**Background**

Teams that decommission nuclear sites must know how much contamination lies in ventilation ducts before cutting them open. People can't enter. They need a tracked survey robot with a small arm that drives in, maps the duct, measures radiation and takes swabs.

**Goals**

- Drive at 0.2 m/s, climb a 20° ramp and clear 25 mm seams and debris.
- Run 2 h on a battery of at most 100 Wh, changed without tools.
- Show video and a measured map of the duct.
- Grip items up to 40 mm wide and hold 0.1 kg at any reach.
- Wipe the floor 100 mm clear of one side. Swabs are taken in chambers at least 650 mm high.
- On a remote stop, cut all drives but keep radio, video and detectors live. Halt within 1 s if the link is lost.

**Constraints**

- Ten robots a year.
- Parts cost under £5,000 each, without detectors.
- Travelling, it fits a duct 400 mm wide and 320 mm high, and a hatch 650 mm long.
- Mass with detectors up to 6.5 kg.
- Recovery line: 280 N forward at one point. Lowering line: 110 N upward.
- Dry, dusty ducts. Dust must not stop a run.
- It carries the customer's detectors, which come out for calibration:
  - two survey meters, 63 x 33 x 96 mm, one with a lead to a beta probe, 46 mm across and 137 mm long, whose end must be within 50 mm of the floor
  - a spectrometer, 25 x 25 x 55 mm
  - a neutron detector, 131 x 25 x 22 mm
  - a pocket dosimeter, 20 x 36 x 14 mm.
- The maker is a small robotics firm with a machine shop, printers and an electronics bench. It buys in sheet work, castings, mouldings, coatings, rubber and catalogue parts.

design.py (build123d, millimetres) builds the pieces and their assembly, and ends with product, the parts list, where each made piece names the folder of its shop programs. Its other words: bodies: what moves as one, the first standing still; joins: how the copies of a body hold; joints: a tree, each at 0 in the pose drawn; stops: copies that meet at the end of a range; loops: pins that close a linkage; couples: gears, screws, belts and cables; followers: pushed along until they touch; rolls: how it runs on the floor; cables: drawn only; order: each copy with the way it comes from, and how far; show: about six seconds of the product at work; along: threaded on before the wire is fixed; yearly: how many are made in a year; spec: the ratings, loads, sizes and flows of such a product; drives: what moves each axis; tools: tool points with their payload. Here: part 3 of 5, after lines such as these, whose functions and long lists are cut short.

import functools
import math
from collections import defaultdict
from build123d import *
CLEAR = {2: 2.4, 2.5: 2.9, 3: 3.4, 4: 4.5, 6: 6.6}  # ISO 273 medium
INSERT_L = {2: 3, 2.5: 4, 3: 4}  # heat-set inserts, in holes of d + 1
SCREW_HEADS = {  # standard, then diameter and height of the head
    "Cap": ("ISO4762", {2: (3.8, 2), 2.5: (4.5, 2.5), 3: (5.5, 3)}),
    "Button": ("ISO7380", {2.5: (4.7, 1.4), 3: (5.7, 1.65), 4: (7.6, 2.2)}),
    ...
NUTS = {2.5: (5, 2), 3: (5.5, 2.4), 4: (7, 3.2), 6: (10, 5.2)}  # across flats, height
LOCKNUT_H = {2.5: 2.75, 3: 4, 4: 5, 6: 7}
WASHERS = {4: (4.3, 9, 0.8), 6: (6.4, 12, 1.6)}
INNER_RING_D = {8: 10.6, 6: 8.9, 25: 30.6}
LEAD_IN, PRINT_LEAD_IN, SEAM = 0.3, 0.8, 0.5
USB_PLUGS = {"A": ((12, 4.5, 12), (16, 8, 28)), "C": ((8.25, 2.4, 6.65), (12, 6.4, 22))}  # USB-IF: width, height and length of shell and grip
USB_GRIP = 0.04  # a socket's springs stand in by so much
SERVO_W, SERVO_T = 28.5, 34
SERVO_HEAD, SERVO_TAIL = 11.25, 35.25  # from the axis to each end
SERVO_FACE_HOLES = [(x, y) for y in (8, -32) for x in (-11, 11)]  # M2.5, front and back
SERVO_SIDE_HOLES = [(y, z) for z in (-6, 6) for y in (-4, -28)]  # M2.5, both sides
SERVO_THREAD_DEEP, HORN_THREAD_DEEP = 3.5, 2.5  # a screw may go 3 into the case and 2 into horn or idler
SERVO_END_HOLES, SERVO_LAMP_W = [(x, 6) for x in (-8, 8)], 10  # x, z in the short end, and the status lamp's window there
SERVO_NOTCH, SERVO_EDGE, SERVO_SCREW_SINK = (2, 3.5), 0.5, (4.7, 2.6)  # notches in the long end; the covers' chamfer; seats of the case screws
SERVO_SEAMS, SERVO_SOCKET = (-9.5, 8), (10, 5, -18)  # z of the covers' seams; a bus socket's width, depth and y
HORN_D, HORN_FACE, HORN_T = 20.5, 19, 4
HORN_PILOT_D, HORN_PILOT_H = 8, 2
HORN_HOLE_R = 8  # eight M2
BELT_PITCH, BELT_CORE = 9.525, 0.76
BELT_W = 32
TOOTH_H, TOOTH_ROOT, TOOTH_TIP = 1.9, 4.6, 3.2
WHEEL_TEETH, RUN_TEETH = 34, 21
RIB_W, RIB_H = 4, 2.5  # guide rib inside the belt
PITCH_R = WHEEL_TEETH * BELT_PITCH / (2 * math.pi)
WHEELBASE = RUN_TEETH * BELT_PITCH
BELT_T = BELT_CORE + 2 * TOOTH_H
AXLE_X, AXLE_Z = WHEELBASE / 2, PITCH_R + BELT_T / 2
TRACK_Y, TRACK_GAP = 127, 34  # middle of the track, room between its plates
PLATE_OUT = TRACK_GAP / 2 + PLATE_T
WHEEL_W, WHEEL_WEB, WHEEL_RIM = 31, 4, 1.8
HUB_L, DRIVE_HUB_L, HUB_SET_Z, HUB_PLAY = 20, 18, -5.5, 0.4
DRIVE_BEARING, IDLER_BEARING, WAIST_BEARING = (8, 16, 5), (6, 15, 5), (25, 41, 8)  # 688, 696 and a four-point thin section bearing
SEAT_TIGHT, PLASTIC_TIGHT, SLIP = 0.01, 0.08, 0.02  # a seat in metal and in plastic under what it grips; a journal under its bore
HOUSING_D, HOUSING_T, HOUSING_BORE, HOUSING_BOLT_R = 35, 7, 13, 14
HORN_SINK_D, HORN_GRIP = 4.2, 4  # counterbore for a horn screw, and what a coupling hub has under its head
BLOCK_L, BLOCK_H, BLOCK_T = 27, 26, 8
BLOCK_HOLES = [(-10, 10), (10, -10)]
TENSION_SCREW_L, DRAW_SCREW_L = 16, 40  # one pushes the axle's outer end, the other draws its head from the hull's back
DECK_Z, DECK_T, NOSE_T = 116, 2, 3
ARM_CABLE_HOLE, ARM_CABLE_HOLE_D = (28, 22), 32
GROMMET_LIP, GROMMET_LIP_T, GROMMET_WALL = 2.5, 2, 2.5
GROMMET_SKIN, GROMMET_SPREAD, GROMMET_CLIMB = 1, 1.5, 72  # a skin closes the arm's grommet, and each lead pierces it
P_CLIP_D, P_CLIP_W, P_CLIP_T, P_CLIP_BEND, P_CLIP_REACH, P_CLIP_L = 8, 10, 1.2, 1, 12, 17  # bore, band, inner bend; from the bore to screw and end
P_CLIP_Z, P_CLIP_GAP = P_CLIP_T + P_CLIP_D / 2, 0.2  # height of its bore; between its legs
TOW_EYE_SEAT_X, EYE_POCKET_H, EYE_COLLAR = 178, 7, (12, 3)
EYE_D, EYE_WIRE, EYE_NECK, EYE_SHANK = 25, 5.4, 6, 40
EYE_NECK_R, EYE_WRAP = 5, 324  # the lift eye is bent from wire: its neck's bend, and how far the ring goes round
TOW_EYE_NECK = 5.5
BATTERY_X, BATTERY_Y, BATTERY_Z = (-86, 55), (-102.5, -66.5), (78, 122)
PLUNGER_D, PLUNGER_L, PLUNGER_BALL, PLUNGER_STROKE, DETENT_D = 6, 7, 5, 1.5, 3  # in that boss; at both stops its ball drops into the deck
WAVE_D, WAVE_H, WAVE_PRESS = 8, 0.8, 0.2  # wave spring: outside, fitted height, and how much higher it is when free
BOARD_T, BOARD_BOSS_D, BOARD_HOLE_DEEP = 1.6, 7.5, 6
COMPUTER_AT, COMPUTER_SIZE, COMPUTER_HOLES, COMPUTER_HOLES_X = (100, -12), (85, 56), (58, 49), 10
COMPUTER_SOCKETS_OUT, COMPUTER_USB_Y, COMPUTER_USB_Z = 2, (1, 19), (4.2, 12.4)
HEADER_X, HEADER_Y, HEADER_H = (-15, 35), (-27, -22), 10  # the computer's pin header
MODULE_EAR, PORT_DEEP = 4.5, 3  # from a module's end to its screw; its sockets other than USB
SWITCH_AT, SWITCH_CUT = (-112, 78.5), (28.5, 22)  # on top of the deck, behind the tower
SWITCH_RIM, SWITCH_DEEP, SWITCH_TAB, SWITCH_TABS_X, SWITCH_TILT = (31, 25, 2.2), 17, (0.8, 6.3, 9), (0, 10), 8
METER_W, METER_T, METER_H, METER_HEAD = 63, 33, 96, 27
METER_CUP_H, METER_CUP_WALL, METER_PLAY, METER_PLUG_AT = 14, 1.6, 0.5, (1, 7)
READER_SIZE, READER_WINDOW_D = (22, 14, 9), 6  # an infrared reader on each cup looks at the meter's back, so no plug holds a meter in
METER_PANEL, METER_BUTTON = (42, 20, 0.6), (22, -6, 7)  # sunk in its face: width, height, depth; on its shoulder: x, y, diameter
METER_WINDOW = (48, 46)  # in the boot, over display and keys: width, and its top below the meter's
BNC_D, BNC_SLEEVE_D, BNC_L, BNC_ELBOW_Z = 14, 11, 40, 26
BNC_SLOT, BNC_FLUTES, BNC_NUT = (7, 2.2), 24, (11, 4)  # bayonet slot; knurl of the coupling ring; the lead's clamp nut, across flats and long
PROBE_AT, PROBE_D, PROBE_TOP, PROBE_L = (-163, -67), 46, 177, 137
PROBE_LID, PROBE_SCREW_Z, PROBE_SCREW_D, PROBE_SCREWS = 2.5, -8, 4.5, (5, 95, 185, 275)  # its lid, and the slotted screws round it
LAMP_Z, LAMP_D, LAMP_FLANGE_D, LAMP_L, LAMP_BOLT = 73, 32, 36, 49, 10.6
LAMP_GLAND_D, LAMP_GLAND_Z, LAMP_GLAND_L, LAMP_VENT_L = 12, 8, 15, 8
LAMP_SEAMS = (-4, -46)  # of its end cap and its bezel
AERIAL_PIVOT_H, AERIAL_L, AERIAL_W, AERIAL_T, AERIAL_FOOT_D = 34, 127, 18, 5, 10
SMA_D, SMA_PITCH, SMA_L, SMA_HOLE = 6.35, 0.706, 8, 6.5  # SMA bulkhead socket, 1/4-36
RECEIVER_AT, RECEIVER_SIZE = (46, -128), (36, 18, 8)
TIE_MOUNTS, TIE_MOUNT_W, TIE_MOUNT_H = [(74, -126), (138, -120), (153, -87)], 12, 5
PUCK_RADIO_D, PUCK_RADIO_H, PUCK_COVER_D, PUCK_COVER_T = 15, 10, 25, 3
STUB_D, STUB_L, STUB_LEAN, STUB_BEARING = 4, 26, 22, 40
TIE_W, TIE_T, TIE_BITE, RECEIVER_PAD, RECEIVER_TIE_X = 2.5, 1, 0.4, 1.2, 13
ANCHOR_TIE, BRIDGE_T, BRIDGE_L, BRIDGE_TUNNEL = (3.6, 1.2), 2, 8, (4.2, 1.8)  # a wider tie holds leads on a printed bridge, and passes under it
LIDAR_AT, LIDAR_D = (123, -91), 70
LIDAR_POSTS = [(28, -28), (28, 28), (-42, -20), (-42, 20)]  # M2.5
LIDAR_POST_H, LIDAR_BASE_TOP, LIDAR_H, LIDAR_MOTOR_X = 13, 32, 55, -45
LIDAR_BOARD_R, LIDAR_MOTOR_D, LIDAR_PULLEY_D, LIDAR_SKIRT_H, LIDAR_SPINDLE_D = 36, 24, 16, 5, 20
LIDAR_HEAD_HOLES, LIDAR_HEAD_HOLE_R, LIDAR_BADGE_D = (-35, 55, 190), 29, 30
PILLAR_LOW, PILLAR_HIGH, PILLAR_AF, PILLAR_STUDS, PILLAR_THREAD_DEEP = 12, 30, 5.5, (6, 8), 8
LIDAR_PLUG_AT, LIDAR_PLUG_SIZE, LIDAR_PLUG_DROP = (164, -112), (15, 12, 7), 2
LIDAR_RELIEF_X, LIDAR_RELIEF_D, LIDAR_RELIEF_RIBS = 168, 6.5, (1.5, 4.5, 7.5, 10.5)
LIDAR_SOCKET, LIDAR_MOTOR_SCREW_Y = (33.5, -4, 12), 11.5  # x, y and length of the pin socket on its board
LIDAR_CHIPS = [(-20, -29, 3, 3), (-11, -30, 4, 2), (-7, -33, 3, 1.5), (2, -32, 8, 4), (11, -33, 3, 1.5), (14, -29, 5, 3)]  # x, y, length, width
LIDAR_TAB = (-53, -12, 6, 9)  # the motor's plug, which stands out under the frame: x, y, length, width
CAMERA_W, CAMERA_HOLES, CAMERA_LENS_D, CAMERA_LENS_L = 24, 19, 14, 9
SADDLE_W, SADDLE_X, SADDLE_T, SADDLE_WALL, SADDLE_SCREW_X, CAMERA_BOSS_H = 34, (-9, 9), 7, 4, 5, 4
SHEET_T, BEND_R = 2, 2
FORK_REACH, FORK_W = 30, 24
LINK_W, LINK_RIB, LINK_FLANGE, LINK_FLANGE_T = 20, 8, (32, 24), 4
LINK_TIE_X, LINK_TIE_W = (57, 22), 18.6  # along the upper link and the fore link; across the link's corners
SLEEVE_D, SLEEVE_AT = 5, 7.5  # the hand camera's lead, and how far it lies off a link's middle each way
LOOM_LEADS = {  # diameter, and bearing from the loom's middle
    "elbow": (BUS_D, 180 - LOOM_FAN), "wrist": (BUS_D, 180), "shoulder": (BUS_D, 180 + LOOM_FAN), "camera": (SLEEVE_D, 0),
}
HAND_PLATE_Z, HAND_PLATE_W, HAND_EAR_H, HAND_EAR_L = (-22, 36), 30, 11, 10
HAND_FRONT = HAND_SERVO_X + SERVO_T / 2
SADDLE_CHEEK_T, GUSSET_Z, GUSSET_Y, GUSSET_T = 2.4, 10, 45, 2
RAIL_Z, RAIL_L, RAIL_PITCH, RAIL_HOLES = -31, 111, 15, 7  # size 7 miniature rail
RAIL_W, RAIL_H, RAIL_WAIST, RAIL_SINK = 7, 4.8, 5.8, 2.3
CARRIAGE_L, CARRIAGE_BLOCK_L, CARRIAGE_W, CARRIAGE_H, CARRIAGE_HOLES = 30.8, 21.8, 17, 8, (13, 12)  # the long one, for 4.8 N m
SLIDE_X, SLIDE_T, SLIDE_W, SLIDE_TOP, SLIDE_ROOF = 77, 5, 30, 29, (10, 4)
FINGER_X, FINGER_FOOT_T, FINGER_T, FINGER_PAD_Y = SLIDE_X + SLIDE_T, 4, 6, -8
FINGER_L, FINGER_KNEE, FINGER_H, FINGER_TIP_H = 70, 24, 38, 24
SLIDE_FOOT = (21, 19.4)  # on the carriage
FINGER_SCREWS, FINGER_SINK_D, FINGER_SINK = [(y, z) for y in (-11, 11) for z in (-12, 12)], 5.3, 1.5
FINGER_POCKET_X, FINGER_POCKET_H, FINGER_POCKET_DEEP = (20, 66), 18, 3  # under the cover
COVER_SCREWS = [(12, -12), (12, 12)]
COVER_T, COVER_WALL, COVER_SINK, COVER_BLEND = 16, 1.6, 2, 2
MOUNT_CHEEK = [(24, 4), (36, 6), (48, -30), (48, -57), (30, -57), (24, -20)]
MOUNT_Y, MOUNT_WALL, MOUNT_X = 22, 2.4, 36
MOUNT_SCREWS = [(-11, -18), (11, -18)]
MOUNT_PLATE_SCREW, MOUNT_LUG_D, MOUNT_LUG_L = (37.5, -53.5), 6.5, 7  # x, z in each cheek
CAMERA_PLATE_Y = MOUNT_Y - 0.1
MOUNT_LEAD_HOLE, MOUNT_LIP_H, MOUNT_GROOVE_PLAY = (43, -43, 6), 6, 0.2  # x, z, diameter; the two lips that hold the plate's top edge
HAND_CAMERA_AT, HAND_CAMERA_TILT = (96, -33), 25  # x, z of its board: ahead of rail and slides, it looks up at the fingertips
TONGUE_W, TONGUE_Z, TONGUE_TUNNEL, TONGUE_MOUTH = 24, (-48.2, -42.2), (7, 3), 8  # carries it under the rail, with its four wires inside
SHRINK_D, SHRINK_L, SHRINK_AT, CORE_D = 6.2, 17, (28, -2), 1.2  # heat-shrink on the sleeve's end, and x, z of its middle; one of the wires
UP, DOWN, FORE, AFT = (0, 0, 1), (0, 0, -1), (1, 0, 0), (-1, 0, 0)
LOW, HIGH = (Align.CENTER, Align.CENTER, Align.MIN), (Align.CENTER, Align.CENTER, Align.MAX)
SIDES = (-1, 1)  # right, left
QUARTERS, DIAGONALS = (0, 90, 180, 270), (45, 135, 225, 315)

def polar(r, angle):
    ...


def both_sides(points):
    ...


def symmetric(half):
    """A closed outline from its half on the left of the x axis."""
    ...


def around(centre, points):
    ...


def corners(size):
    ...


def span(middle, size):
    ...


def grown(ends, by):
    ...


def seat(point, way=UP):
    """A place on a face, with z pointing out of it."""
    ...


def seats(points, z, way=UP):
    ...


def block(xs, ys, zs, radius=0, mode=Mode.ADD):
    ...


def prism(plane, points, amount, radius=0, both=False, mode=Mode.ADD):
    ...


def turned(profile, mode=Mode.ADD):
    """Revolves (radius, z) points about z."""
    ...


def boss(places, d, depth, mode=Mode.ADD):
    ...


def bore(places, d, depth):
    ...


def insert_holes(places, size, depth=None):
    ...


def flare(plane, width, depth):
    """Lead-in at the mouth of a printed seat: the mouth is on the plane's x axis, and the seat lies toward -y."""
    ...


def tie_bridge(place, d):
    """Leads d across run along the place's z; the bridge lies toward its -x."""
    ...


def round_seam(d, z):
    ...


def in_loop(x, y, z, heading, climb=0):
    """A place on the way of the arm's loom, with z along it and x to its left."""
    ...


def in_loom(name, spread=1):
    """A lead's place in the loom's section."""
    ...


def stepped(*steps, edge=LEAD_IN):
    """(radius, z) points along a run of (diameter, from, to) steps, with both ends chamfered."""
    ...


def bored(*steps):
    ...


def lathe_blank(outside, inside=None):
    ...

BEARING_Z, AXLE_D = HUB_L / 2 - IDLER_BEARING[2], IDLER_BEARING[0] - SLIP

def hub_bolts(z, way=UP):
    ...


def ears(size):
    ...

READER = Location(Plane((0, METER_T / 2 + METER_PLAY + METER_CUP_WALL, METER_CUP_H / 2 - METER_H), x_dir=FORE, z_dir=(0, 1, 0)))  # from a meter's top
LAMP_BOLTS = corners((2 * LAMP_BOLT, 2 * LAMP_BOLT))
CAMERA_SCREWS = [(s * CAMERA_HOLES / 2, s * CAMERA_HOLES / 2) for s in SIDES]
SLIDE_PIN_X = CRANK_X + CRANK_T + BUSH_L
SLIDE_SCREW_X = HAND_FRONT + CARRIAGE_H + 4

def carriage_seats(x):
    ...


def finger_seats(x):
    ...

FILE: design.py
def make_slide():
    """Rides on a carriage; y = 0 is its rod's pin."""
    foot, bottom = SLIDE_FOOT[0] / 2, RAIL_Z - SLIDE_FOOT[1] / 2
    with BuildPart() as slide:
        prism(Plane.YZ.offset(SLIDE_X), [(y, z) for z, y in symmetric([(bottom, foot), (-FINGER_H / 2, SLIDE_W / 2), (SLIDE_TOP, SLIDE_W / 2)])], SLIDE_T)
        block((HAND_FRONT + CARRIAGE_H, SLIDE_X), (-foot, foot), (bottom, RAIL_Z + CARRIAGE_W / 2))
        prism(Plane.XY.offset(SLIDE_TOP - SLIDE_ROOF[1]),
              symmetric([(SLIDE_X - SLIDE_ROOF[0], 0), (FINGER_X, SLIDE_W / 2), (FINGER_X + FINGER_FOOT_T, SLIDE_W / 2)]), SLIDE_ROOF[1])
        boss([seat((SLIDE_PIN_X, 0, 0), AFT)], 7.5, SLIDE_X - SLIDE_PIN_X)
        insert_holes([seat((SLIDE_PIN_X, 0, 0), AFT)], 2.5)
        insert_holes(finger_seats(FINGER_X), 2.5, SLIDE_T)
        bore(carriage_seats(FINGER_X), CLEAR[2], FINGER_X - HAND_FRONT)
        bore(carriage_seats(FINGER_X), HORN_SINK_D, FINGER_X - SLIDE_SCREW_X)
    return slide.part


def finger_outline(start, more=0):
    return symmetric([(start, FINGER_H / 2), (FINGER_KNEE, FINGER_H / 2 - 2), (FINGER_L + more, FINGER_TIP_H / 2 + more)])


def cover_seats(y, way):
    return [seat((x, y, z), (0, way, 0)) for x, z in COVER_SCREWS]


def make_finger():
    """Its origin is the middle of its foot; it grips toward -y."""
    with BuildPart() as finger:
        prism(Plane.XZ.offset(SLIDE_W / 2), finger_outline(0), -SLIDE_W, radius=3)
        back = FINGER_PAD_Y + FINGER_T
        prism(Plane.XY, [(0, -SLIDE_W / 2), (FINGER_FOOT_T, -SLIDE_W / 2), (FINGER_KNEE, FINGER_PAD_Y), (FINGER_L, FINGER_PAD_Y),
                         (FINGER_L, back), (FINGER_FOOT_T, back),
                         (FINGER_FOOT_T, SLIDE_W / 2), (0, SLIDE_W / 2)], FINGER_H, both=True, mode=Mode.INTERSECT)
        for _, z in COVER_SCREWS:  # channels that trap the cover's nuts, and lead to the foot's inner screws
            block((FINGER_FOOT_T, FINGER_KNEE), (-SLIDE_W, FINGER_PAD_Y), span(z, FINGER_SINK_D), mode=Mode.SUBTRACT)
        block(FINGER_POCKET_X, (back - FINGER_POCKET_DEEP, back), span(0, FINGER_POCKET_H), mode=Mode.SUBTRACT)
        bore(cover_seats(back, 1), CLEAR[2.5], FINGER_T)
        bore(finger_seats(FINGER_FOOT_T), CLEAR[2.5], FINGER_FOOT_T)
        bore(finger_seats(FINGER_FOOT_T), FINGER_SINK_D - 0.1, FINGER_SINK)
    return finger.part


COVER_Y = FINGER_PAD_Y + FINGER_T + COVER_T


def make_finger_cover():
    """A wipe-clean shell on the finger's back, in the finger's coordinates."""
    inner = Plane.XZ.offset(COVER_T - COVER_Y)
    with BuildPart() as cover:
        prism(inner, finger_outline(FINGER_FOOT_T + 0.3, 0.5), -COVER_T, radius=3)
        fillet(cover.edges().group_by(Axis.Y)[-1], COVER_BLEND)
        hollow = symmetric([(0, FINGER_H / 2 - 5), (FINGER_KNEE, FINGER_H / 2 - 2 - COVER_WALL),
                            (FINGER_L - COVER_WALL, FINGER_TIP_H / 2 - COVER_WALL + 0.5)])
        prism(inner, hollow, COVER_WALL - COVER_T, mode=Mode.SUBTRACT)
        boss(cover_seats(COVER_Y, 1), 8, COVER_T)
        bore(cover_seats(COVER_Y, 1), CLEAR[2.5], COVER_T)
        bore(cover_seats(COVER_Y, 1), 5.4, COVER_SINK)
    return cover.part


MOUNT_TOP = -SERVO_HEAD - SADDLE_CHEEK_T - 0.4
HAND_LENS_FRAME = Pos(HAND_CAMERA_AT[0], 0, HAND_CAMERA_AT[1]) * Rot(0, -HAND_CAMERA_TILT, 0)  # on the back of the board; x looks ahead and up
SLEEVE_ANCHOR = Location(Plane((SHRINK_AT[0], -MOUNT_Y - MOUNT_WALL - BRIDGE_TUNNEL[1] - BRIDGE_T - SHRINK_D / 2, SHRINK_AT[1]), x_dir=(0, -1, 0), z_dir=FORE))
TUNNEL_Z = sum(TONGUE_Z) / 2


def hand_camera_seats(x):
    return [HAND_LENS_FRAME * seat((x, y, z), FORE) for y, z in CAMERA_SCREWS]


def camera_plate_seats(half):
    return [seat((MOUNT_PLATE_SCREW[0], s * half, MOUNT_PLATE_SCREW[1]), (0, s, 0)) for s in SIDES]


def make_camera_mount():
    """Hangs the hand camera's plate under the gripper, and holds the end of its sleeved lead."""
    plate, top, groove = FORK_REACH + SHEET_T, HAND_PLATE_Z[0] - 0.5, (MOUNT_X, MOUNT_X + MOUNT_WALL + MOUNT_GROOVE_PLAY)
    with BuildPart() as mount:
        for s in SIDES:
            prism(Plane.XZ.offset(-s * MOUNT_Y), MOUNT_CHEEK, -s * MOUNT_WALL, radius=2)
        block((plate, MOUNT_X), span(0, 2 * MOUNT_Y), (top, MOUNT_TOP))
        block(grown(groove, MOUNT_WALL), span(0, 2 * MOUNT_Y), (top - MOUNT_LIP_H, MOUNT_TOP))
        block(groove, span(0, 2 * MOUNT_Y), (top - MOUNT_LIP_H, top), mode=Mode.SUBTRACT)  # takes the plate's top edge
        flare(Plane((sum(groove) / 2, 0, top - MOUNT_LIP_H), x_dir=FORE, z_dir=(0, 1, 0)), groove[1] - groove[0], 2 * MOUNT_Y)
        tie_bridge(SLEEVE_ANCHOR, SHRINK_D)
        insert_holes([seat((plate, y, z), AFT) for y, z in MOUNT_SCREWS], 2.5, 5)
        bore(camera_plate_seats(MOUNT_Y + MOUNT_WALL), CLEAR[2], MOUNT_WALL)
        x, z, d = MOUNT_LEAD_HOLE
        bore([seat((x, -MOUNT_Y, z), (0, 1, 0))], d, MOUNT_WALL)
    return mount.part


def make_camera_plate():
    """Is screwed between the mount's cheeks, which spring in on it; its tongue passes under rail and slides, and turns up behind the camera."""
    root, (wide, high), tip = MOUNT_X + MOUNT_WALL, TONGUE_TUNNEL, HAND_CAMERA_AT[0] + CAMERA_W
    with BuildPart() as plate:
        block((root, tip), span(0, TONGUE_W), TONGUE_Z)
        split(bisect_by=Plane(HAND_LENS_FRAME * seat((-CAMERA_BOSS_H, 0, 0), FORE)), keep=Keep.BOTTOM)
        chamfer(plate.edges().filter_by(Axis.Y).sort_by(Axis.X)[-1], 1)
        prism(Plane(HAND_LENS_FRAME * Plane.YZ.offset(-CAMERA_BOSS_H).location), corners((TONGUE_W, CAMERA_W + 1)), -MOUNT_WALL)
        boss(hand_camera_seats(0), CAMERA_W - CAMERA_HOLES + 1, CAMERA_BOSS_H + MOUNT_WALL)
        block((MOUNT_X, root), span(0, 2 * CAMERA_PLATE_Y), (MOUNT_CHEEK[3][1], HAND_PLATE_Z[0] - 0.7))
        boss(camera_plate_seats(CAMERA_PLATE_Y), MOUNT_LUG_D, MOUNT_LUG_L)
        tunnel = [(root + 1, -TONGUE_W / 2), (root + 1 + TONGUE_MOUTH, -TONGUE_W / 2), (HAND_FRONT, -wide / 2), (tip, -wide / 2), (tip, wide / 2),
                  (root + 1 + TONGUE_MOUTH, wide / 2), (root + 1, -wide / 2)]
        prism(Plane.XY.offset(TUNNEL_Z), tunnel, high / 2, both=True, mode=Mode.SUBTRACT)
        insert_holes(hand_camera_seats(0) + camera_plate_seats(CAMERA_PLATE_Y), 2)
    return plate.part


# ---- Bought: fasteners and bearings
@functools.cache
def make_screw(kind, d, length):
    (across, high), tip, r = SCREW_HEADS[kind][1][d], 0.12 * d, d / 2
    rim = across / 2
    head = {
        "Cap": [(r, 0), (rim, 0), (rim, 0.9 * high), (rim - 0.1 * high, high), (0, high)],
        "Button": [(r, 0), (rim, 0), (rim, 0.15 * high), (0.78 * rim, 0.62 * high), (0.45 * rim, high), (0, high)],
        "Pan": [(r, 0), (rim, 0), (rim, 0.45 * high), (0.85 * rim, 0.78 * high), (0.57 * rim, high), (0, high)],
        "Countersunk": [(r, -high), (rim, 0), (0, 0)],
        "Set": [(r, 0), (0, 0)],
    }[kind]
    with BuildPart() as screw:
        turned([(0, -length), (r - tip, -length), (r, tip - length), *head])
        with BuildSketch(Plane.XY.offset(head[-1][1])):
            if kind == "Pan":
                Rectangle(d, d / 5)
                Rectangle(d / 5, d)
            else:
                RegularPolygon({"Cap": 0.4, "Set": 0.25}.get(kind, 0.32) * d, 6, major_radius=False)
        extrude(amount=-0.55 * (high or d), mode=Mode.SUBTRACT)
    return screw.part


def hexagon(flats, zs):
    with BuildSketch(Plane.XY.offset(zs[0])) as plan:
        RegularPolygon(flats / 2, 6, major_radius=False)
    extrude(plan.sketch, amount=zs[1] - zs[0])


@functools.cache
def make_nut(d, locking=False):
    flats, high = NUTS[d]
    with BuildPart() as nut:
        hexagon(flats, (0, high))
        if locking:
            lathe_blank([(0.47 * flats, high), (0.47 * flats, LOCKNUT_H[d] - 0.1 * d), (0.4 * flats, LOCKNUT_H[d])])
        Hole(d / 2)
    return nut.part


def make_ring(inside, outside, zs):
    with BuildPart() as ring:
        turned([(inside / 2, zs[0]), (outside / 2, zs[0]), (outside / 2, zs[1]), (inside / 2, zs[1])])
    return ring.part


def make_washer(d):
    return make_ring(*WASHERS[d][:2], (0, WASHERS[d][2]))


def make_wave_spring():
    return make_ring(WASHERS[4][0], WAVE_D, (-WAVE_PRESS, WAVE_H))


def make_insert(d):
    return make_ring(d, d + 1, (-INSERT_L[d], 0))


def make_inner_ring(bearing):
    with BuildPart() as ring:
        lathe_blank([(INNER_RING_D[bearing[0]] / 2, z) for z in (0, bearing[2])], bored((bearing[0], 0, bearing[2])))
    return ring.part


def make_outer_ring(bearing):
    inside = INNER_RING_D[bearing[0]] + 0.1
    with BuildPart() as ring:
        lathe_blank(stepped((bearing[1], 0, bearing[2])), [(inside / 2, 0), (inside / 2, bearing[2])])
    return ring.part


def make_pillar(length, stud):
    with BuildPart() as pillar:
        hexagon(PILLAR_AF, (0, length))
        bore([seat((0, 0, length))], 3, PILLAR_THREAD_DEEP)
        if stud:
            boss([seat((0, 0, 0))], 3, stud)
        else:
            bore([seat((0, 0, 0), DOWN)], 3, PILLAR_THREAD_DEEP)
    return pillar.part


def make_tow_eye():
    """Its origin is the top of the thread; the eye lies in the y-z plane."""
    neck = TOW_EYE_NECK + EYE_WIRE / 2
    with BuildPart() as eye:
        lathe_blank(stepped((6, -EYE_SHANK, 0), edge=0.6))
        boss([seat((0, 0, neck))], EYE_WIRE - 0.4, neck)
        lathe_blank(stepped((EYE_COLLAR[0], 0, EYE_COLLAR[1])))
        with Locations(Location((0, 0, TOW_EYE_NECK + EYE_D / 2), (0, 90, 0))):
            Torus((EYE_D - EYE_WIRE) / 2, EYE_WIRE / 2)
    return eye.part


def make_bent_eye():
    """Its origin is the top of the thread; the eye lies in the y-z plane."""
    r, middle = (EYE_D - EYE_WIRE) / 2, EYE_NECK + EYE_D / 2
    bend = math.degrees(math.acos(EYE_NECK_R / (r + EYE_NECK_R)))
    start = middle - polar(r + EYE_NECK_R, bend)[1]
    with BuildPart() as eye:
        with BuildLine(Plane.YZ) as wire:
            Line((0, 0), (0, start))
            CenterArc((-EYE_NECK_R, start), EYE_NECK_R, 0, bend)
            CenterArc((0, middle), r, 180 + bend, -EYE_WRAP)
        with BuildSketch():
            Circle(EYE_WIRE / 2)
        sweep(path=wire.line)
        lathe_blank(stepped((6, -EYE_SHANK, 0), edge=0.2))
    return eye.part


def tie_head(x):
    block((x + TIE_T / 2, x + 4.5), span(0, 4.4), span(0, 4.7), radius=0.8)


def make_cable_tie(size, radius):
    """Drawn closed round a section of that size, with its tail cut off."""
    with BuildPart() as tie:
        with BuildSketch():
            RectangleRounded(size[0] + 2 * TIE_T, size[1] + 2 * TIE_T, radius + TIE_T)
            RectangleRounded(*size, radius, mode=Mode.SUBTRACT)
        extrude(amount=TIE_W / 2, both=True)
        tie_head(size[0] / 2)
    return tie.part


def make_round_tie(d):
    with BuildPart() as tie:
        add(make_ring(d, d + 2 * TIE_T, span(0, TIE_W)))
        tie_head(d / 2)
    return tie.part


def make_link_tie():
    """Drawn closed round a link and the sleeved lead, which lies in the link's corner toward -x."""
    flat, apex = LINK_TIE_W / 2, LINK_W / math.sqrt(2) + 0.3
    with BuildPart() as tie:
        with BuildSketch(mode=Mode.PRIVATE) as bundle:
            Polygon(*symmetric([(flat, apex - flat), (apex - flat, flat), (flat - apex, flat), (-apex, 0)]), align=None)
            fillet(bundle.vertices().sort_by(Axis.X)[0], SLEEVE_D / 2)
            fillet(bundle.vertices().filter_by_position(Axis.X, -flat, apex), 1.5)
        with BuildSketch():
            offset(bundle.sketch, amount=TIE_T)
            add(bundle.sketch, mode=Mode.SUBTRACT)
        extrude(amount=TIE_W / 2, both=True)
        tie_head(flat)
    return tie.part


def make_anchor_tie(d):
    """Drawn closed round leads d across, and round the bridge that they lie on toward -x."""
    wide, thick = ANCHOR_TIE
    with BuildPart() as tie:
        with BuildSketch(mode=Mode.PRIVATE) as bundle:
            Circle(d / 2)
            Rectangle(d / 2 + BRIDGE_T, d, align=(Align.MAX, Align.CENTER))
        with BuildSketch():
            offset(bundle.sketch, amount=thick)
            add(bundle.sketch, mode=Mode.SUBTRACT)
        extrude(amount=wide / 2, both=True)
        tie_head(d / 2)
    return tie.part

def make_p_clip():
    """Its bore runs along y, and its screw stands toward +x."""
    r, bend, upper = (P_CLIP_D + P_CLIP_T) / 2, P_CLIP_BEND + P_CLIP_T / 2, 1.5 * P_CLIP_T + P_CLIP_GAP
    fall = math.degrees(math.asin((P_CLIP_Z - upper - bend) / (r + bend)))
    knee = polar(r + bend, fall)[0]
    with BuildPart() as clip:
        with BuildLine(Plane.XZ) as band:
            Line((P_CLIP_L, P_CLIP_T / 2), (0, P_CLIP_T / 2))
            CenterArc((0, P_CLIP_Z), r, -90, -270 - fall)
            CenterArc((knee, upper + bend), bend, 180 - fall, 90 + fall)
            Line((knee, upper), (P_CLIP_L, upper))
        with BuildSketch(Plane((P_CLIP_L, 0, P_CLIP_T / 2), x_dir=(0, 1, 0), z_dir=AFT)):
            Rectangle(P_CLIP_W, P_CLIP_T)
        sweep(path=band.line)
        bore([seat((P_CLIP_REACH, 0, P_CLIP_Z))], CLEAR[4], P_CLIP_Z)
        fillet(clip.edges().filter_by(Axis.Z).group_by(Axis.X)[-1], 0.4 * P_CLIP_W)
    return clip.part


def make_grommet(hole):
    """For a hole of that size in the deck; its origin is on the deck's underside."""
    lip, ends = hole + 2 * GROMMET_LIP, grown((0, DECK_T), GROMMET_LIP_T)
    with BuildPart() as grommet:
        lathe_blank(stepped((lip, ends[0], 0), (hole, 0, DECK_T), (lip, DECK_T, ends[1]), edge=0.8), bored((hole - 2 * GROMMET_WALL, *ends)))
    return grommet.part


def make_entry_grommet():
    """Split, to pass the plugs; its skin closes round each of the arm's leads. The slit is not drawn."""
    top = DECK_T + GROMMET_LIP_T
    with BuildPart() as grommet:
        add(make_grommet(ARM_CABLE_HOLE_D))
        boss([seat((0, 0, top))], ARM_CABLE_HOLE_D, GROMMET_SKIN)
        for name, (d, _) in LOOM_LEADS.items():
            bore([in_loop(0, 0, top - GROMMET_SKIN / 2, 0, GROMMET_CLIMB) * in_loom(name, GROMMET_SPREAD) * Pos(0, 0, d)], d, 2 * d)
    return grommet.part


def make_foam_pad(size):
    """At its free thickness."""
    with BuildPart() as pad:
        Box(*size, align=LOW)
    return pad.part


def make_plunger_body():
    """Its origin is its mouth."""
    with BuildPart() as body:
        lathe_blank(stepped((PLUNGER_D, -PLUNGER_L, 0), edge=0.2))
        bore([seat((0, 0, 0))], PLUNGER_BALL + 0.05, PLUNGER_L - 1)
    return body.part


def make_plunger_ball():
    with BuildPart() as ball:
        Sphere(PLUNGER_BALL / 2)
    return ball.part


def make_tie_mount():
    with BuildPart() as mount:
        block(span(0, TIE_MOUNT_W), span(0, TIE_MOUNT_W), (0, 1.5), radius=1)
        block(span(0, 7), span(0, 7), (0, TIE_MOUNT_H), radius=1)
        block(span(0, 3.2), span(0, 7), (1.5, 3.2), mode=Mode.SUBTRACT)
    return mount.part


# ---- Bought: drive parts
def belt_point(along, out):
    """A point of the belt, so far along its pitch line from the idler's top and so far outside it."""
    half = WHEELBASE + math.pi * PITCH_R
    turn, along = (-1 if along % (2 * half) >= half else 1), along % half
    x, y = (along - AXLE_X, PITCH_R + out) if along < WHEELBASE else around((AXLE_X, 0),
            [polar(PITCH_R + out, 90 - math.degrees((along - WHEELBASE) / PITCH_R))])[0]
    return turn * x, turn * y


def make_belt():
    tooth = [(-TOOTH_ROOT / 2, BELT_CORE / 2), (-TOOTH_TIP / 2, BELT_T / 2), (TOOTH_TIP / 2, BELT_T / 2), (TOOTH_ROOT / 2, BELT_CORE / 2)]
    with BuildPart() as belt:
        with BuildSketch():
            for way, mode in ((1, Mode.ADD), (-1, Mode.SUBTRACT)):
                Polygon(*[belt_point(k * BELT_PITCH + u, way * h) for k in range(WHEEL_TEETH + 2 * RUN_TEETH) for u, h in tooth][::-1],
                        align=None, mode=mode)
        extrude(amount=BELT_W / 2, both=True)
        with BuildSketch():
            SlotCenterToCenter(WHEELBASE, 2 * PITCH_R)
            SlotCenterToCenter(WHEELBASE, 2 * (PITCH_R - BELT_T / 2 - RIB_H), mode=Mode.SUBTRACT)
        extrude(amount=RIB_W / 2, both=True)
    return belt.part


SERVO_TAPS = [seat((x, y, s * SERVO_T / 2), (0, 0, s)) for s in SIDES for x, y in SERVO_FACE_HOLES] + [seat((s * SERVO_W / 2, y, z), (s, 0, 0))
        for s in SIDES for y, z in SERVO_SIDE_HOLES]
HORN_TAPS = {s: seats([polar(HORN_HOLE_R, a) for a in QUARTERS + DIAGONALS], s * HORN_FACE, (0, 0, s)) for s in SIDES}


CASE_SCREWS = SERVO_TAPS[:2]  # where a fork spans the servo, these two holes in its back keep their case screws


@functools.cache
def make_servo_case(idler):
    xs, ys = span(0, SERVO_W), (-SERVO_TAIL, SERVO_HEAD)
    with BuildPart() as case:
        block(xs, ys, span(0, SERVO_T))
        chamfer(case.edges().filter_by(Axis.Z), 1.2)
        chamfer(case.faces().filter_by(Axis.Z).edges(), SERVO_EDGE)
        with BuildPart(mode=Mode.SUBTRACT):  # seams of the two covers
            for z in SERVO_SEAMS:
                block(grown(xs, 1), grown(ys, 1), span(z, 0.4))
                block(grown(xs, -0.4), grown(ys, -0.4), span(z, 0.4), radius=2, mode=Mode.SUBTRACT)
        block(span(0, 0.4), span(-SERVO_TAIL, 0.8), SERVO_SEAMS, mode=Mode.SUBTRACT)  # parting line on the long end
        block(grown(xs, -1.5), (-26, -6), span(-SERVO_T / 2, 1.2), mode=Mode.SUBTRACT)  # lead cover
        block(span(0, SERVO_LAMP_W), span(SERVO_HEAD, 0.6), (1 - SERVO_T / 2, SERVO_SEAMS[0] - 2), mode=Mode.SUBTRACT)
        for x, z in SERVO_END_HOLES:
            bore([seat((x, SERVO_HEAD, z), (0, 1, 0))], 2, 2)
            block(span(x, SERVO_NOTCH[0]), span(-SERVO_TAIL, 2), (SERVO_SEAMS[0], SERVO_SEAMS[0] + SERVO_NOTCH[1]), mode=Mode.SUBTRACT)
        for s in SIDES:
            block(span(s * SERVO_W / 2, 2 * SERVO_SOCKET[1]), span(SERVO_SOCKET[2], SERVO_SOCKET[0]),
                  (-SERVO_T / 2, SERVO_SEAMS[0] - 1.5), mode=Mode.SUBTRACT)
            bore([seat((0, 0, s * SERVO_T / 2), (0, 0, s))], HORN_D + 0.2, SERVO_T / 2 - HORN_FACE + HORN_T + 0.05)
        Hole(HORN_PILOT_D / 2 + 0.03)
        bore(SERVO_TAPS[2 * idler:], 2.5, SERVO_THREAD_DEEP)
        if idler:
            bore(CASE_SCREWS, *SERVO_SCREW_SINK)
    return case.part


def make_case_screw():
    across, high = SCREW_HEADS["Cap"][1][2.5]
    with BuildPart() as head:
        lathe_blank(stepped((across, 0, high), edge=0.2))
        with BuildSketch(Plane.XY.offset(high)):
            RegularPolygon(1, 6, major_radius=False)
        extrude(amount=-1.4, mode=Mode.SUBTRACT)
    return head.part


@functools.cache
def make_servo_output(idler):
    """Horn and shaft, with an idler disc at the back where a fork spans the servo."""
    neck = HORN_FACE - HORN_T
    back = [(HORN_PILOT_D, -HORN_FACE - 1, -HORN_FACE), (HORN_D, -HORN_FACE, -neck)] if idler else [(HORN_D - 6, -neck - 1, -neck)]
    with BuildPart() as output:
        lathe_blank(stepped(*back, (HORN_PILOT_D, -neck, neck), (HORN_D, neck, HORN_FACE),
                            (HORN_PILOT_D - SLIP, HORN_FACE, HORN_FACE + HORN_PILOT_H)))
        bore(HORN_TAPS[1] + (HORN_TAPS[-1] if idler else []), 2, HORN_THREAD_DEEP)
    return output.part


def rail_section(length, play, mode=Mode.ADD):
    w, n = RAIL_W / 2 + play, RAIL_WAIST / 2 + play
    half = [(-play, w), (0.45 * RAIL_H, w), (0.58 * RAIL_H, n), (0.68 * RAIL_H, n), (0.8 * RAIL_H, w), (RAIL_H + play, w)]
    prism(Plane.YZ, [(y, z) for z, y in symmetric(half)], length / 2, both=True, mode=mode)


def make_rail():
    with BuildPart() as rail:
        rail_section(RAIL_L, 0)
        with Locations((0, 0, RAIL_H)), GridLocations(RAIL_PITCH, 1, RAIL_HOLES, 1):
            CounterBoreHole(CLEAR[2] / 2, HORN_SINK_D / 2, RAIL_SINK)
    return rail.part


CARRIAGE_TAPS = seats(corners(CARRIAGE_HOLES), CARRIAGE_H)


def make_carriage():
    with BuildPart() as carriage:
        block(span(0, CARRIAGE_BLOCK_L), span(0, CARRIAGE_W), (1.5, CARRIAGE_H))
        block(span(0, CARRIAGE_L), span(0, CARRIAGE_W - 0.5), (1.5, CARRIAGE_H - 0.3))
        rail_section(CARRIAGE_L, 0.05, Mode.SUBTRACT)
        bore(CARRIAGE_TAPS, 2, 2.5)
    return carriage.part


# ---- Bought: scanner; the origin is under its head, at the foot of its posts
def scanner_outline(z, more):
    (rear_x, rear_y), (front_x, front_y), edge = LIDAR_POSTS[3], LIDAR_POSTS[1], 3.5 + more
    with BuildSketch(Plane.XY.offset(z)) as outline:
        with BuildLine():
            ThreePointArc((front_x + edge, -front_y - edge), (LIDAR_BOARD_R + 1 + more, 0), (front_x + edge, front_y + edge))
            for s in SIDES:
                ThreePointArc((front_x + edge, s * (front_y + edge)), (0, s * (LIDAR_BOARD_R + more)), (rear_x - edge, s * (rear_y + edge)))
            ThreePointArc((rear_x - edge, rear_y + edge), (LIDAR_MOTOR_X - LIDAR_MOTOR_D / 2 - 2 - more, 0), (rear_x - edge, -rear_y - edge))
        make_face()
    return outline.sketch


def scanner_belt(more, mode):
    big, small = LIDAR_D / 2 - 1.7 + more, LIDAR_PULLEY_D / 2 - 0.2 + more
    angle = math.degrees(math.acos((big - small) / LIDAR_MOTOR_X))
    ends = polar(big, angle), around((LIDAR_MOTOR_X, 0), [polar(small, angle)])[0]
    with BuildSketch(Plane.XY.offset(LIDAR_BASE_TOP + 1.5)) as loop:
        with BuildLine():
            for (x, y), tip in zip(ends, (big, LIDAR_MOTOR_X - small)):
                ThreePointArc((x, y), (tip, 0), (x, -y))
            for s in SIDES:
                Line(*[(x, s * y) for x, y in ends])
        make_face()
    extrude(loop.sketch, amount=1.5, dir=UP, mode=mode)


def sunk_screws(points, z, d):
    """Cross-head screws that lie flush in a bought unit."""
    bore(seats(points, z), d + 0.8, 1.2)
    boss(seats(points, z - 0.1), d, 1.2)
    with Locations(*seats(points, z)):
        for size in ((0.6 * d, 0.14 * d), (0.14 * d, 0.6 * d)):
            Box(*size, 0.9, align=HIGH, mode=Mode.SUBTRACT)


LIDAR_RELIEF = seat((LIDAR_RELIEF_X - LIDAR_AT[0], LIDAR_PLUG_AT[1] + LIDAR_PLUG_SIZE[1] / 2 - LIDAR_AT[1],
                     LIDAR_POST_H - LIDAR_PLUG_DROP - LIDAR_PLUG_SIZE[2] / 2), (0, 1, 0))


def make_scanner_base():
    top, motor = LIDAR_BASE_TOP, [(LIDAR_MOTOR_X, 0)]
    with BuildPart() as base:
        extrude(scanner_outline(top - 4, 0), amount=4, dir=UP)
        boss(seats(LIDAR_POSTS, top), 6, top - LIDAR_POST_H)
        boss(seats(motor, top), LIDAR_MOTOR_D, top - LIDAR_POST_H + 1)
        for x, y in LIDAR_POSTS[:2]:  # the frame's front corners come down to the board
            block(span(x + 1, 4.4), span(y + math.copysign(1, y), 4.4), (LIDAR_POST_H, top))
        sunk_screws(LIDAR_POSTS, top, 4.2)
        sunk_screws(both_sides([(LIDAR_MOTOR_X - 2, LIDAR_MOTOR_SCREW_Y)]), top, 2.4)
        scanner_belt(1.7, Mode.ADD)
        scanner_belt(0, Mode.SUBTRACT)
        extrude(scanner_outline(LIDAR_POST_H, -0.3), amount=BOARD_T, dir=UP)
        boss(seats(motor, top + LIDAR_SKIRT_H), LIDAR_PULLEY_D, LIDAR_SKIRT_H)
        boss(seats(motor, top + LIDAR_SKIRT_H), LIDAR_PULLEY_D + 3, 1.2)  # the pulley's flange
        bore(seats(motor, top + LIDAR_SKIRT_H), LIDAR_PULLEY_D - 5, 0.8)
        boss(seats(motor, top + LIDAR_SKIRT_H), 4.5, 1)
        bore(seats(motor, top + LIDAR_SKIRT_H), 1.5, 0.5)
        bore([seat((0, 0, top))], LIDAR_SPINDLE_D + 0.1, 4)
        for x, y, length, width in LIDAR_CHIPS:
            block(span(x, length), span(y, width), (LIDAR_POST_H, LIDAR_POST_H + BOARD_T + 1))
        x, y, length, width = LIDAR_TAB
        block(span(x, length), span(y, width), (top - 8, top - 3), radius=1)
        x, y, length = LIDAR_SOCKET
        block(span(x, 3), span(y, length), (LIDAR_POST_H, LIDAR_POST_H + BOARD_T + 1.5))
        with Locations((x, y, LIDAR_POST_H + BOARD_T + 1.5)), GridLocations(1, length / 6, 1, 5):
            Box(1.8, 1.2, 1, align=HIGH, mode=Mode.SUBTRACT)
        # The angled USB plug, with its ribbed strain relief
        (x, y), (long, wide, high), z = around(LIDAR_PLUG_AT, [(-LIDAR_AT[0], -LIDAR_AT[1])])[0], LIDAR_PLUG_SIZE, LIDAR_POST_H - LIDAR_PLUG_DROP
        block(span(x, long), span(y, wide), (z - high, z), radius=1.5)
        block((x - long / 2 - 5, x - long / 2 + 1), span(y, wide - 3), (z - high + 2, LIDAR_POST_H))
        boss([LIDAR_RELIEF * Pos(0, 0, LIDAR_RELIEF_RIBS[-1] + 1)], LIDAR_RELIEF_D - 2, LIDAR_RELIEF_RIBS[-1] + 2)
        boss([LIDAR_RELIEF * Pos(0, 0, rib + 1) for rib in LIDAR_RELIEF_RIBS], LIDAR_RELIEF_D, 2)
    return base.part


def make_scanner_post():
    with BuildPart() as post:
        hexagon(4.5, (0, LIDAR_POST_H))
        bore([seat((0, 0, 0), DOWN)], 2.5, 7)
    return post.part


def make_scanner_head():
    top, skirt = LIDAR_BASE_TOP, LIDAR_BASE_TOP + LIDAR_SKIRT_H + 0.5
    with BuildPart() as head:
        lathe_blank(stepped((LIDAR_SPINDLE_D + 4, top - 5.5, top - 4.05), (LIDAR_SPINDLE_D, top - 4.05, top + 0.1), (LIDAR_D - 4, top + 0.1, skirt),
                            (LIDAR_D, skirt, LIDAR_H), edge=0.8))
        bore(seats([polar(LIDAR_HEAD_HOLE_R, a) for a in LIDAR_HEAD_HOLES], LIDAR_H), 6, 8)
        turned([(LIDAR_BADGE_D / 2 + r, LIDAR_H - z) for r, z in ((0, 0), (0, 0.4), (0.5, 0.4), (0.5, 0))], Mode.SUBTRACT)
        bore([seat((-LIDAR_D / 2 - 1, y, LIDAR_H - 9), AFT) for y in (-12, 12)], 9, 8)  # laser and lens
    return head.part


# ---- Bought: detectors
def make_meter_case():
    """The origin is the top, and x runs along its width."""
    w, bevel = METER_W / 2 - 2, 9
    with BuildPart() as case:
        prism(Plane.XZ, [(-w, 2 - METER_H), (w, 2 - METER_H), (w, -bevel), (w - bevel, 0), (bevel - w, 0), (-w, -bevel)], METER_T / 2 - 2,
              radius=5, both=True)
        fillet(case.faces().filter_by(Axis.Y).edges(), 3)
    return case.part


def make_meter_body():
    """A survey meter, whose head stands out of its boot."""
    (wide, high, deep), (x, y, d), face = METER_PANEL, METER_BUTTON, 2 - METER_T / 2
    with BuildPart() as meter:
        add(make_meter_case())
        halves = section(section_by=Plane.XZ, mode=Mode.PRIVATE)
        with BuildSketch(mode=Mode.PRIVATE) as seam:
            offset(Plane.XZ.to_local_coords(halves), amount=SEAM)
            offset(Plane.XZ.to_local_coords(halves), amount=-SEAM, mode=Mode.SUBTRACT)
        extrude(Plane.XZ * seam.sketch, amount=SEAM / 2, both=True, mode=Mode.SUBTRACT)
        prism(Plane.XZ.offset(-face), around((0, high / 2 + 2 - METER_HEAD), corners((wide, high))), -deep, radius=3, mode=Mode.SUBTRACT)
        with Locations((x, y, -d / 2)):
            Sphere(d / 2 + 1)
    return meter.part


def make_meter_boot():
    wide, below = METER_WINDOW
    with BuildPart() as boot:
        block(span(0, METER_W), span(0, METER_T), (-METER_H, -METER_HEAD), radius=5)
        chamfer(boot.edges().group_by(Axis.Z)[-1], 1)
        add(make_meter_case(), mode=Mode.SUBTRACT)
        block(span(0, wide), (-METER_T / 2, 0), (METER_CUP_H - METER_H, -below), mode=Mode.SUBTRACT)
        bore([READER], READER_WINDOW_D, METER_T / 4)  # over the meter's infrared port
    return boot.part


def bnc_bayonet():
    lathe_blank(stepped((BNC_D - 1, 0, 1), (9.6, 1, 4), (BNC_D, 4, 9), (BNC_D - 1.5, 9, 13), (BNC_D, 13, 17), (BNC_SLEEVE_D - 2, 17, 20)))
    for s in SIDES:
        with BuildSketch(Plane.XZ.offset(s * 9.6 / 2)) as slot:
            with Locations((0, 6.5)):
                SlotOverall(*BNC_SLOT, rotation=15 * s)
        extrude(slot.sketch, amount=s * BNC_D, mode=Mode.SUBTRACT)
    with Locations((0, 0, 15)), PolarLocations(BNC_D / 2, BNC_FLUTES):
        Box(SEAM, SEAM, 4, mode=Mode.SUBTRACT)


def make_meter_plug():
    with BuildPart() as plug:
        bnc_bayonet()
        lathe_blank(stepped((BNC_SLEEVE_D, 19, BNC_L - 5), (BNC_SLEEVE_D - 3, BNC_L - 5, BNC_L)))
    return plug.part


def make_probe_plug():
    with BuildPart() as plug:
        bnc_bayonet()
        block(span(0, BNC_D - 1), span(0, BNC_D - 1), (19, BNC_L - 5), radius=2)
        hexagon(BNC_D - 1, (BNC_L - 5, BNC_L - 1))
        boss([seat((BNC_D, 0, BNC_ELBOW_Z), FORE)], BNC_SLEEVE_D - 1, BNC_D)
        with BuildSketch(Plane(seat((BNC_D - SEAM, 0, BNC_ELBOW_Z), FORE))):
            RegularPolygon(BNC_NUT[0] / 2, 6, major_radius=False)
        extrude(amount=-BNC_NUT[1])
    return plug.part


def make_probe():
    """Its origin is the top; its window looks at the floor."""
    with BuildPart() as probe:
        Cylinder(PROBE_D / 2, PROBE_L, align=HIGH)
        fillet(probe.edges().filter_by(GeomType.CIRCLE), 1.5)
        round_seam(PROBE_D, -PROBE_LID)
        bore([seat((0, 0, -PROBE_L), DOWN)], PROBE_D - 8, 1)
        heads = [Location(Plane((*polar(PROBE_D / 2, a), PROBE_SCREW_Z), x_dir=UP, z_dir=(*polar(1, a), 0))) for a in PROBE_SCREWS]
        bore(heads, PROBE_SCREW_D + SEAM, 1.5)
        boss([head * Pos(0, 0, -0.3) for head in heads], PROBE_SCREW_D, 1.5)
        with Locations(*heads):
            Box(0.7, PROBE_SCREW_D + 0.2, 1, align=HIGH, mode=Mode.SUBTRACT)
    return probe.part


def make_case(size, radius, edge=0.5):
    """A sealed unit that stands on its origin."""
    with BuildPart() as case:
        block(span(0, size[0]), span(0, size[1]), (0, size[2]), radius=radius)
        chamfer(case.edges().group_by(Axis.Z)[-1], edge)
    return case.part


# ---- Bought: electrics
def make_battery():
    with BuildPart() as battery:
        block(BATTERY_X, BATTERY_Y, BATTERY_Z)
        fillet(battery.edges().filter_by(Axis.X), 2)
    return battery.part


def usb_sockets(places, kind):
    wide, high, deep = USB_PLUGS[kind][0]
    with Locations(*places):
        Box(wide, high - USB_GRIP, deep, align=HIGH, mode=Mode.SUBTRACT)


def make_usb_plug(kind):
    """Its origin is on the socket's face, and its lead leaves along z."""
    shell, (wide, high, long) = USB_PLUGS[kind]
    with BuildPart() as plug:
        Box(*shell, align=HIGH)
        block(span(0, wide), span(0, high), (0, long - 7), radius=0.3 * high)
        turned([(0, long - 7), (3, long - 7), (2.2, long), (0, long)])  # strain relief
    return plug.part


def make_module(size, usb_ports, other_ports=()):
    """A cased module with an ear at each end and its sockets on top."""
    with BuildPart() as module:
        add(make_case(size, 2))
        block(span(0, 9), span(0, size[1] + 4 * MODULE_EAR), (0, BOARD_T), radius=3)
        bore(seats(ears(size), BOARD_T), CLEAR[2.5], BOARD_T)
        usb_sockets(seats(usb_ports, size[2]), "C")
        for x, y in other_ports:
            block(span(x, 9.5), span(y, 4), (size[2] - PORT_DEEP, size[2]), radius=1.2, mode=Mode.SUBTRACT)
    return module.part


COMPUTER_PORTS = [Location(Plane((-COMPUTER_SIZE[0] / 2 - COMPUTER_SOCKETS_OUT, y, BOARD_T + z), x_dir=(0, 1, 0), z_dir=AFT))
                  for y in COMPUTER_USB_Y for z in COMPUTER_USB_Z]


def make_computer():
    xs, ys = span(0, COMPUTER_SIZE[0]), span(0, COMPUTER_SIZE[1])
    with BuildPart() as computer:
        block(xs, ys, (0, BOARD_T), radius=3)
        for y, w, h in ((-18, 16, 13.5), *[(y, 14, 16) for y in COMPUTER_USB_Y]):  # Ethernet, which stays free, and two pairs of USB sockets
            block((xs[0] - COMPUTER_SOCKETS_OUT, xs[0] + 17), span(y, w), (0, BOARD_T + h))
        usb_sockets(COMPUTER_PORTS, "A")
        block((0, 24), span(0, 24), (0, 10))  # heat sink
        block(HEADER_X, HEADER_Y, (0, HEADER_H))
        bore(seats(around((COMPUTER_HOLES_X, 0), corners(COMPUTER_HOLES)), BOARD_T), 2.7, BOARD_T)
    return computer.part


def make_camera():
    with BuildPart() as camera:
        block(span(0, CAMERA_W), span(0, CAMERA_W), (0, BOARD_T), radius=1.5)
        lathe_blank(stepped((CAMERA_LENS_D - 2, 0.5, CAMERA_LENS_L - 4), (CAMERA_LENS_D, CAMERA_LENS_L - 4, CAMERA_LENS_L + BOARD_T)))
        bore([seat((0, 0, CAMERA_LENS_L + BOARD_T))], CAMERA_LENS_D - 5, 1)
        bore(seats(corners((CAMERA_HOLES, CAMERA_HOLES)), BOARD_T), 2.2, BOARD_T)
    return camera.part


LAMP_TAPS = seats(LAMP_BOLTS, 0)


def make_lamp():
    """A sealed can that shines along -z; its origin is the face that takes the plate."""
    with BuildPart() as lamp:
        lathe_blank(stepped((LAMP_FLANGE_D, -LAMP_L, 7 - LAMP_L), (LAMP_D, 7 - LAMP_L, -8), (LAMP_FLANGE_D, -8, 0), edge=0.8))
        bore([seat((0, 0, -LAMP_L), DOWN)], LAMP_D - 8, 1.5)
        boss(seats(LAMP_BOLTS, -LAMP_L - 2.5, DOWN), 5, 3)
        for z in LAMP_SEAMS:
            round_seam(LAMP_FLANGE_D, z)
        bore(LAMP_TAPS, 3, 7)
    return lamp.part


def make_lamp_gland():
    with BuildPart() as gland:
        lathe_blank(stepped((LAMP_GLAND_D, 0, LAMP_GLAND_L), edge=0.8))
        bore([seat((0, 0, LAMP_GLAND_L))], 7, 3)
    return gland.part


def make_lamp_vent():
    with BuildPart() as vent:
        lathe_blank(stepped((LAMP_GLAND_D, 0, LAMP_VENT_L), edge=0.8))
        with BuildSketch(Plane.XY.offset(LAMP_VENT_L)):
            RegularPolygon(1.5, 6, major_radius=False)
        extrude(amount=-2, mode=Mode.SUBTRACT)
    return vent.part


def make_aerial_foot():
    """With its SMA bulkhead socket; the origin is on the deck."""
    with BuildPart() as foot:
        lathe_blank(stepped((SMA_D, -SMA_L, 0), (AERIAL_FOOT_D, 0, AERIAL_PIVOT_H - 1)))
        with Locations((0, 0, AERIAL_PIVOT_H)):
            Sphere(AERIAL_FOOT_D / 2 - 0.4)
    return foot.part


def make_aerial_blade():
    """Its origin is the knuckle."""
    half = [(3, AERIAL_FOOT_D / 2 - 1.5), (14, AERIAL_W / 2), (AERIAL_L, AERIAL_W / 2 - 1)]
    with BuildPart() as blade:
        prism(Plane.XZ, [(x, z) for z, x in symmetric(half)], AERIAL_T / 2, radius=1.5, both=True)
        chamfer(blade.faces().filter_by(Axis.Y).edges(), 0.8)
        Sphere(AERIAL_FOOT_D / 2 - 0.38, mode=Mode.SUBTRACT)
    return blade.part


def make_sma_nut():
    with BuildPart() as nut:
        hexagon(8, (0, 2))
        Hole(SMA_D / 2)
    return nut.part


def make_receiver():
    (length, wide, high), pad = RECEIVER_SIZE, RECEIVER_PAD
    with BuildPart() as receiver:
        block(span(0, length), span(0, wide), (pad, pad + high))
        fillet(receiver.edges().filter_by(Axis.X), 3)
        block((3 - length / 2, RECEIVER_TIE_X - 4), span(0, wide - 7), (0, pad))
    return receiver.part


def make_puck_radio():
    with BuildPart() as radio:
        lathe_blank(stepped((PUCK_RADIO_D, 0, PUCK_RADIO_H), (STUB_D, PUCK_RADIO_H, PUCK_RADIO_H + PUCK_COVER_T + 5)))
    return radio.part


def make_stub_aerial():
    with BuildPart() as stub:
        lathe_blank(stepped((STUB_D + 2.5, 0, 8)))
        with Locations(Location((0, 0, 6.5), (0, STUB_LEAN, 0))):
            Cylinder(STUB_D / 2, STUB_L, align=LOW)
        bore([seat((0, 0, 0), DOWN)], STUB_D, 5)
    return stub.part


def make_switch_housing():
    (long, wide), (rim_l, rim_w, rim_t) = SWITCH_CUT, SWITCH_RIM
    with BuildPart() as housing:
        block(span(0, rim_l), span(0, rim_w), (0, rim_t), radius=1)
        block(span(0, long - 0.3), span(0, wide - 0.3), (-SWITCH_DEEP, 0))
        for s in SIDES:  # snap wedges
            prism(Plane.XZ, [(s * (long / 2 - 0.2), -DECK_T), (s * (long / 2 + 0.55), -DECK_T - 0.4), (s * (long / 2 - 0.2), -11)], 5, both=True)
        block(span(0, long - 2.3), span(0, wide - 1.7), (-5.6, rim_t), mode=Mode.SUBTRACT)
        bore([seat((0, wide / 2 - 0.4, rim_t / 2), (0, 1, 0))], 1.3, wide - 0.8)
        for x in SWITCH_TABS_X:
            block(span(x, SWITCH_TAB[0]), span(0, SWITCH_TAB[1]), (-SWITCH_DEEP - SWITCH_TAB[2], -SWITCH_DEEP))
    return housing.part


def make_switch_rocker():
    """Its origin is the pivot."""
    r, wide = SWITCH_CUT[0] / 2 - 1.8, SWITCH_CUT[1]
    with BuildPart() as rocker:
        prism(Plane.XZ, [(0, 1.4), (r, 3.2), (r, -2), (-r, -2), (-r, 3.2)], wide / 2 - 1, both=True)
        boss([seat((0, wide / 2 - 0.45, 0), (0, 1, 0))], 1.2, wide - 0.9)
    return rocker.part


# ---- Where every copy stands, what it moves with, and the step that puts it there
AT, BODIES, JOINS, HARDWARE = defaultdict(list), defaultdict(list), [], {}
CHASSIS = "chassis"


def xyz(v):
    return [round(c, 8) for c in Vector(v)]


def point(frame, *p):
    return xyz((frame * Pos(*p)).position)


def toward(frame, way=UP):
    return xyz((frame * Pos(*way)).position - frame.position)


def within(frame, places):
    return [frame * place for place in places]


def fit(name, places, body=CHASSIS, way=None, travel=60):
    """One step: copies of a piece come in along their own z, or from the way given."""
    places, first = places if isinstance(places, list) else [places], len(AT[name]) + 1
    AT[name] += places
    copies = [f"{name}-{first + k}" for k in range(len(places))]
    BODIES[body] += copies
    return {"put": copies, "from": xyz(way or toward(places[0])), "travel": travel}


def together(*steps):
    return {**steps[0], "put": [copy for step in steps for copy in step["put"]]}


def group(name, steps, way, travel=80):
    return [{"group": name, "steps": steps}, {"put": [f"@{name}"], "from": xyz(way), "travel": travel}]


def joined(step, host, how):
    JOINS.extend([copy, host if isinstance(host, str) else host["put"][0], how] for copy in step["put"])
    return step


def standard(name, code, places, body, **how):
    HARDWARE[name] = code
    return fit(name, places, body, **how)


def screws(kind, d, length, places, body=CHASSIS, deep=0):
    return standard(f"{kind} screw M{d}x{length}", f"{SCREW_HEADS[kind][0]} M{d}x{length}", places, body, travel=length + deep + 5)


def nuts(d, places, body=CHASSIS, **how):
    return standard(f"Nut M{d}", f"ISO4032 M{d}", places, body, **{"travel": 12, **how})


def locknuts(d, places, body=CHASSIS, **how):
    return standard(f"Locknut M{d}", f"ISO10511 M{d}", places, body, **{"travel": 15, **how})


def stuck(name, places, host, body=CHASSIS, **how):
    return joined(fit(name, places, body, **how), host, "glue")  # self-adhesive


def plugs(kind, places, host):
    return joined(fit(f"USB-{kind} plug", places, travel=USB_PLUGS[kind][0][2] + 2), host, "press")


def inserts(d, places, host, body=CHASSIS, travel=12):
    return joined(standard(f"Insert M{d}", f"INSERT M{d}x{INSERT_L[d]}", places, body, travel=travel), host, "press")


def bearing(code, place, host, outer_body, inner_body, way):
    """Its outer ring is pressed into the host."""
    outer = standard(f"Bearing {code} outer", f"BEARING {code}", place, outer_body, way=way, travel=50)
    return together(joined(outer, host, "press"), standard(f"Bearing {code} inner", f"BEARING {code}", place, inner_body))


def ends(frame, z):
    """Places on the two ends of a part that lies along the frame's z."""
    return [frame * seat((0, 0, s * z), (0, 0, s)) for s in SIDES]


SIDE_NAMES, SPANNED_SERVOS = {-1: "right", 1: "left"}, ("Joint servo", "Wrist servo")
ORIGIN, ACROSS, ON_DECK = Location(), Rot(0, 0, 90), Pos(0, 0, DECK_Z)


def track_frame(s, x, z=AXLE_Z, y=TRACK_Y):
    """On an axle, with z pointing outward and x up."""
    return Location(Plane((x, s * y, z), x_dir=UP, z_dir=(0, s, 0)))


def upright(s, x, ys):
    """For a flat piece that lies between two distances from the middle."""
    return Location((x, max(s * y for y in ys), AXLE_Z), (90, 0, 0))


def plate_seats(s, face, points, outside):
    """On the inner (-1) or outer (1) plate of a track, on the wheels' side of it or outside."""
    y = TRACK_Y + face * (PLATE_OUT if outside else TRACK_GAP / 2)
    return [seat((x, s * y, AXLE_Z + z), (0, s * face * (1 if outside else -1), 0)) for x, z in points]


def plate_steps(s, face):
    """A track plate with its bearing housing."""
    housing_at = plate_seats(s, face, [(AXLE_X, 0)], False)[0]
    plate = fit(("Inner plate", "Outer plate")[face > 0], upright(s, 0, [TRACK_Y + face * y for y in (TRACK_GAP / 2, PLATE_OUT)]))
    housing = fit("Bearing housing", housing_at)
    return [
        plate, housing, screws("Cap", 3, 8, plate_seats(s, face, around((AXLE_X, 0), [polar(HOUSING_BOLT_R, a) for a in QUARTERS]), True)),
        bearing(688, housing_at * Pos(0, 0, HOUSING_T - DRIVE_BEARING[2]), housing, CHASSIS, f"{SIDE_NAMES[s]} sprocket", toward(housing_at)),
    ]


def block_steps(s):
    ys = [TRACK_Y + PLATE_OUT + t for t in (0, BLOCK_T)]
    return [
        fit("Axle block", upright(s, -AXLE_X, ys), way=(0, s, 0)), screws("Button", 3, 8, plate_seats(s, 1, around((-AXLE_X, 0), BLOCK_HOLES), False)),
        screws("Cap", 3, TENSION_SCREW_L, [seat((AXLE_D / 2 + TENSION_SCREW_L - AXLE_X, s * sum(ys) / 2, AXLE_Z), FORE)]),
    ]


def hub_steps(frame, hub, middle, body):
    """Two bearings in a hub, on both sides of an axle's collar or a spacer."""
    return [hub, fit(middle, frame), *[bearing(696, place, hub, body, CHASSIS, toward(place)) for place in ends(frame, BEARING_Z)]]


def sleeve(frame, end, way=None):
    return fit("Axle sleeve", ends(frame, HUB_L / 2)[end > 0], way=way)


def wheel_steps(frame, body):
    """The wheels are screwed on from outside, so that they come off with the belt while shafts and bearings stay."""
    return [fit("Track wheel", frame, body), screws("Cap", 3, 8, within(frame, hub_bolts(WHEEL_WEB / 2)), body)]
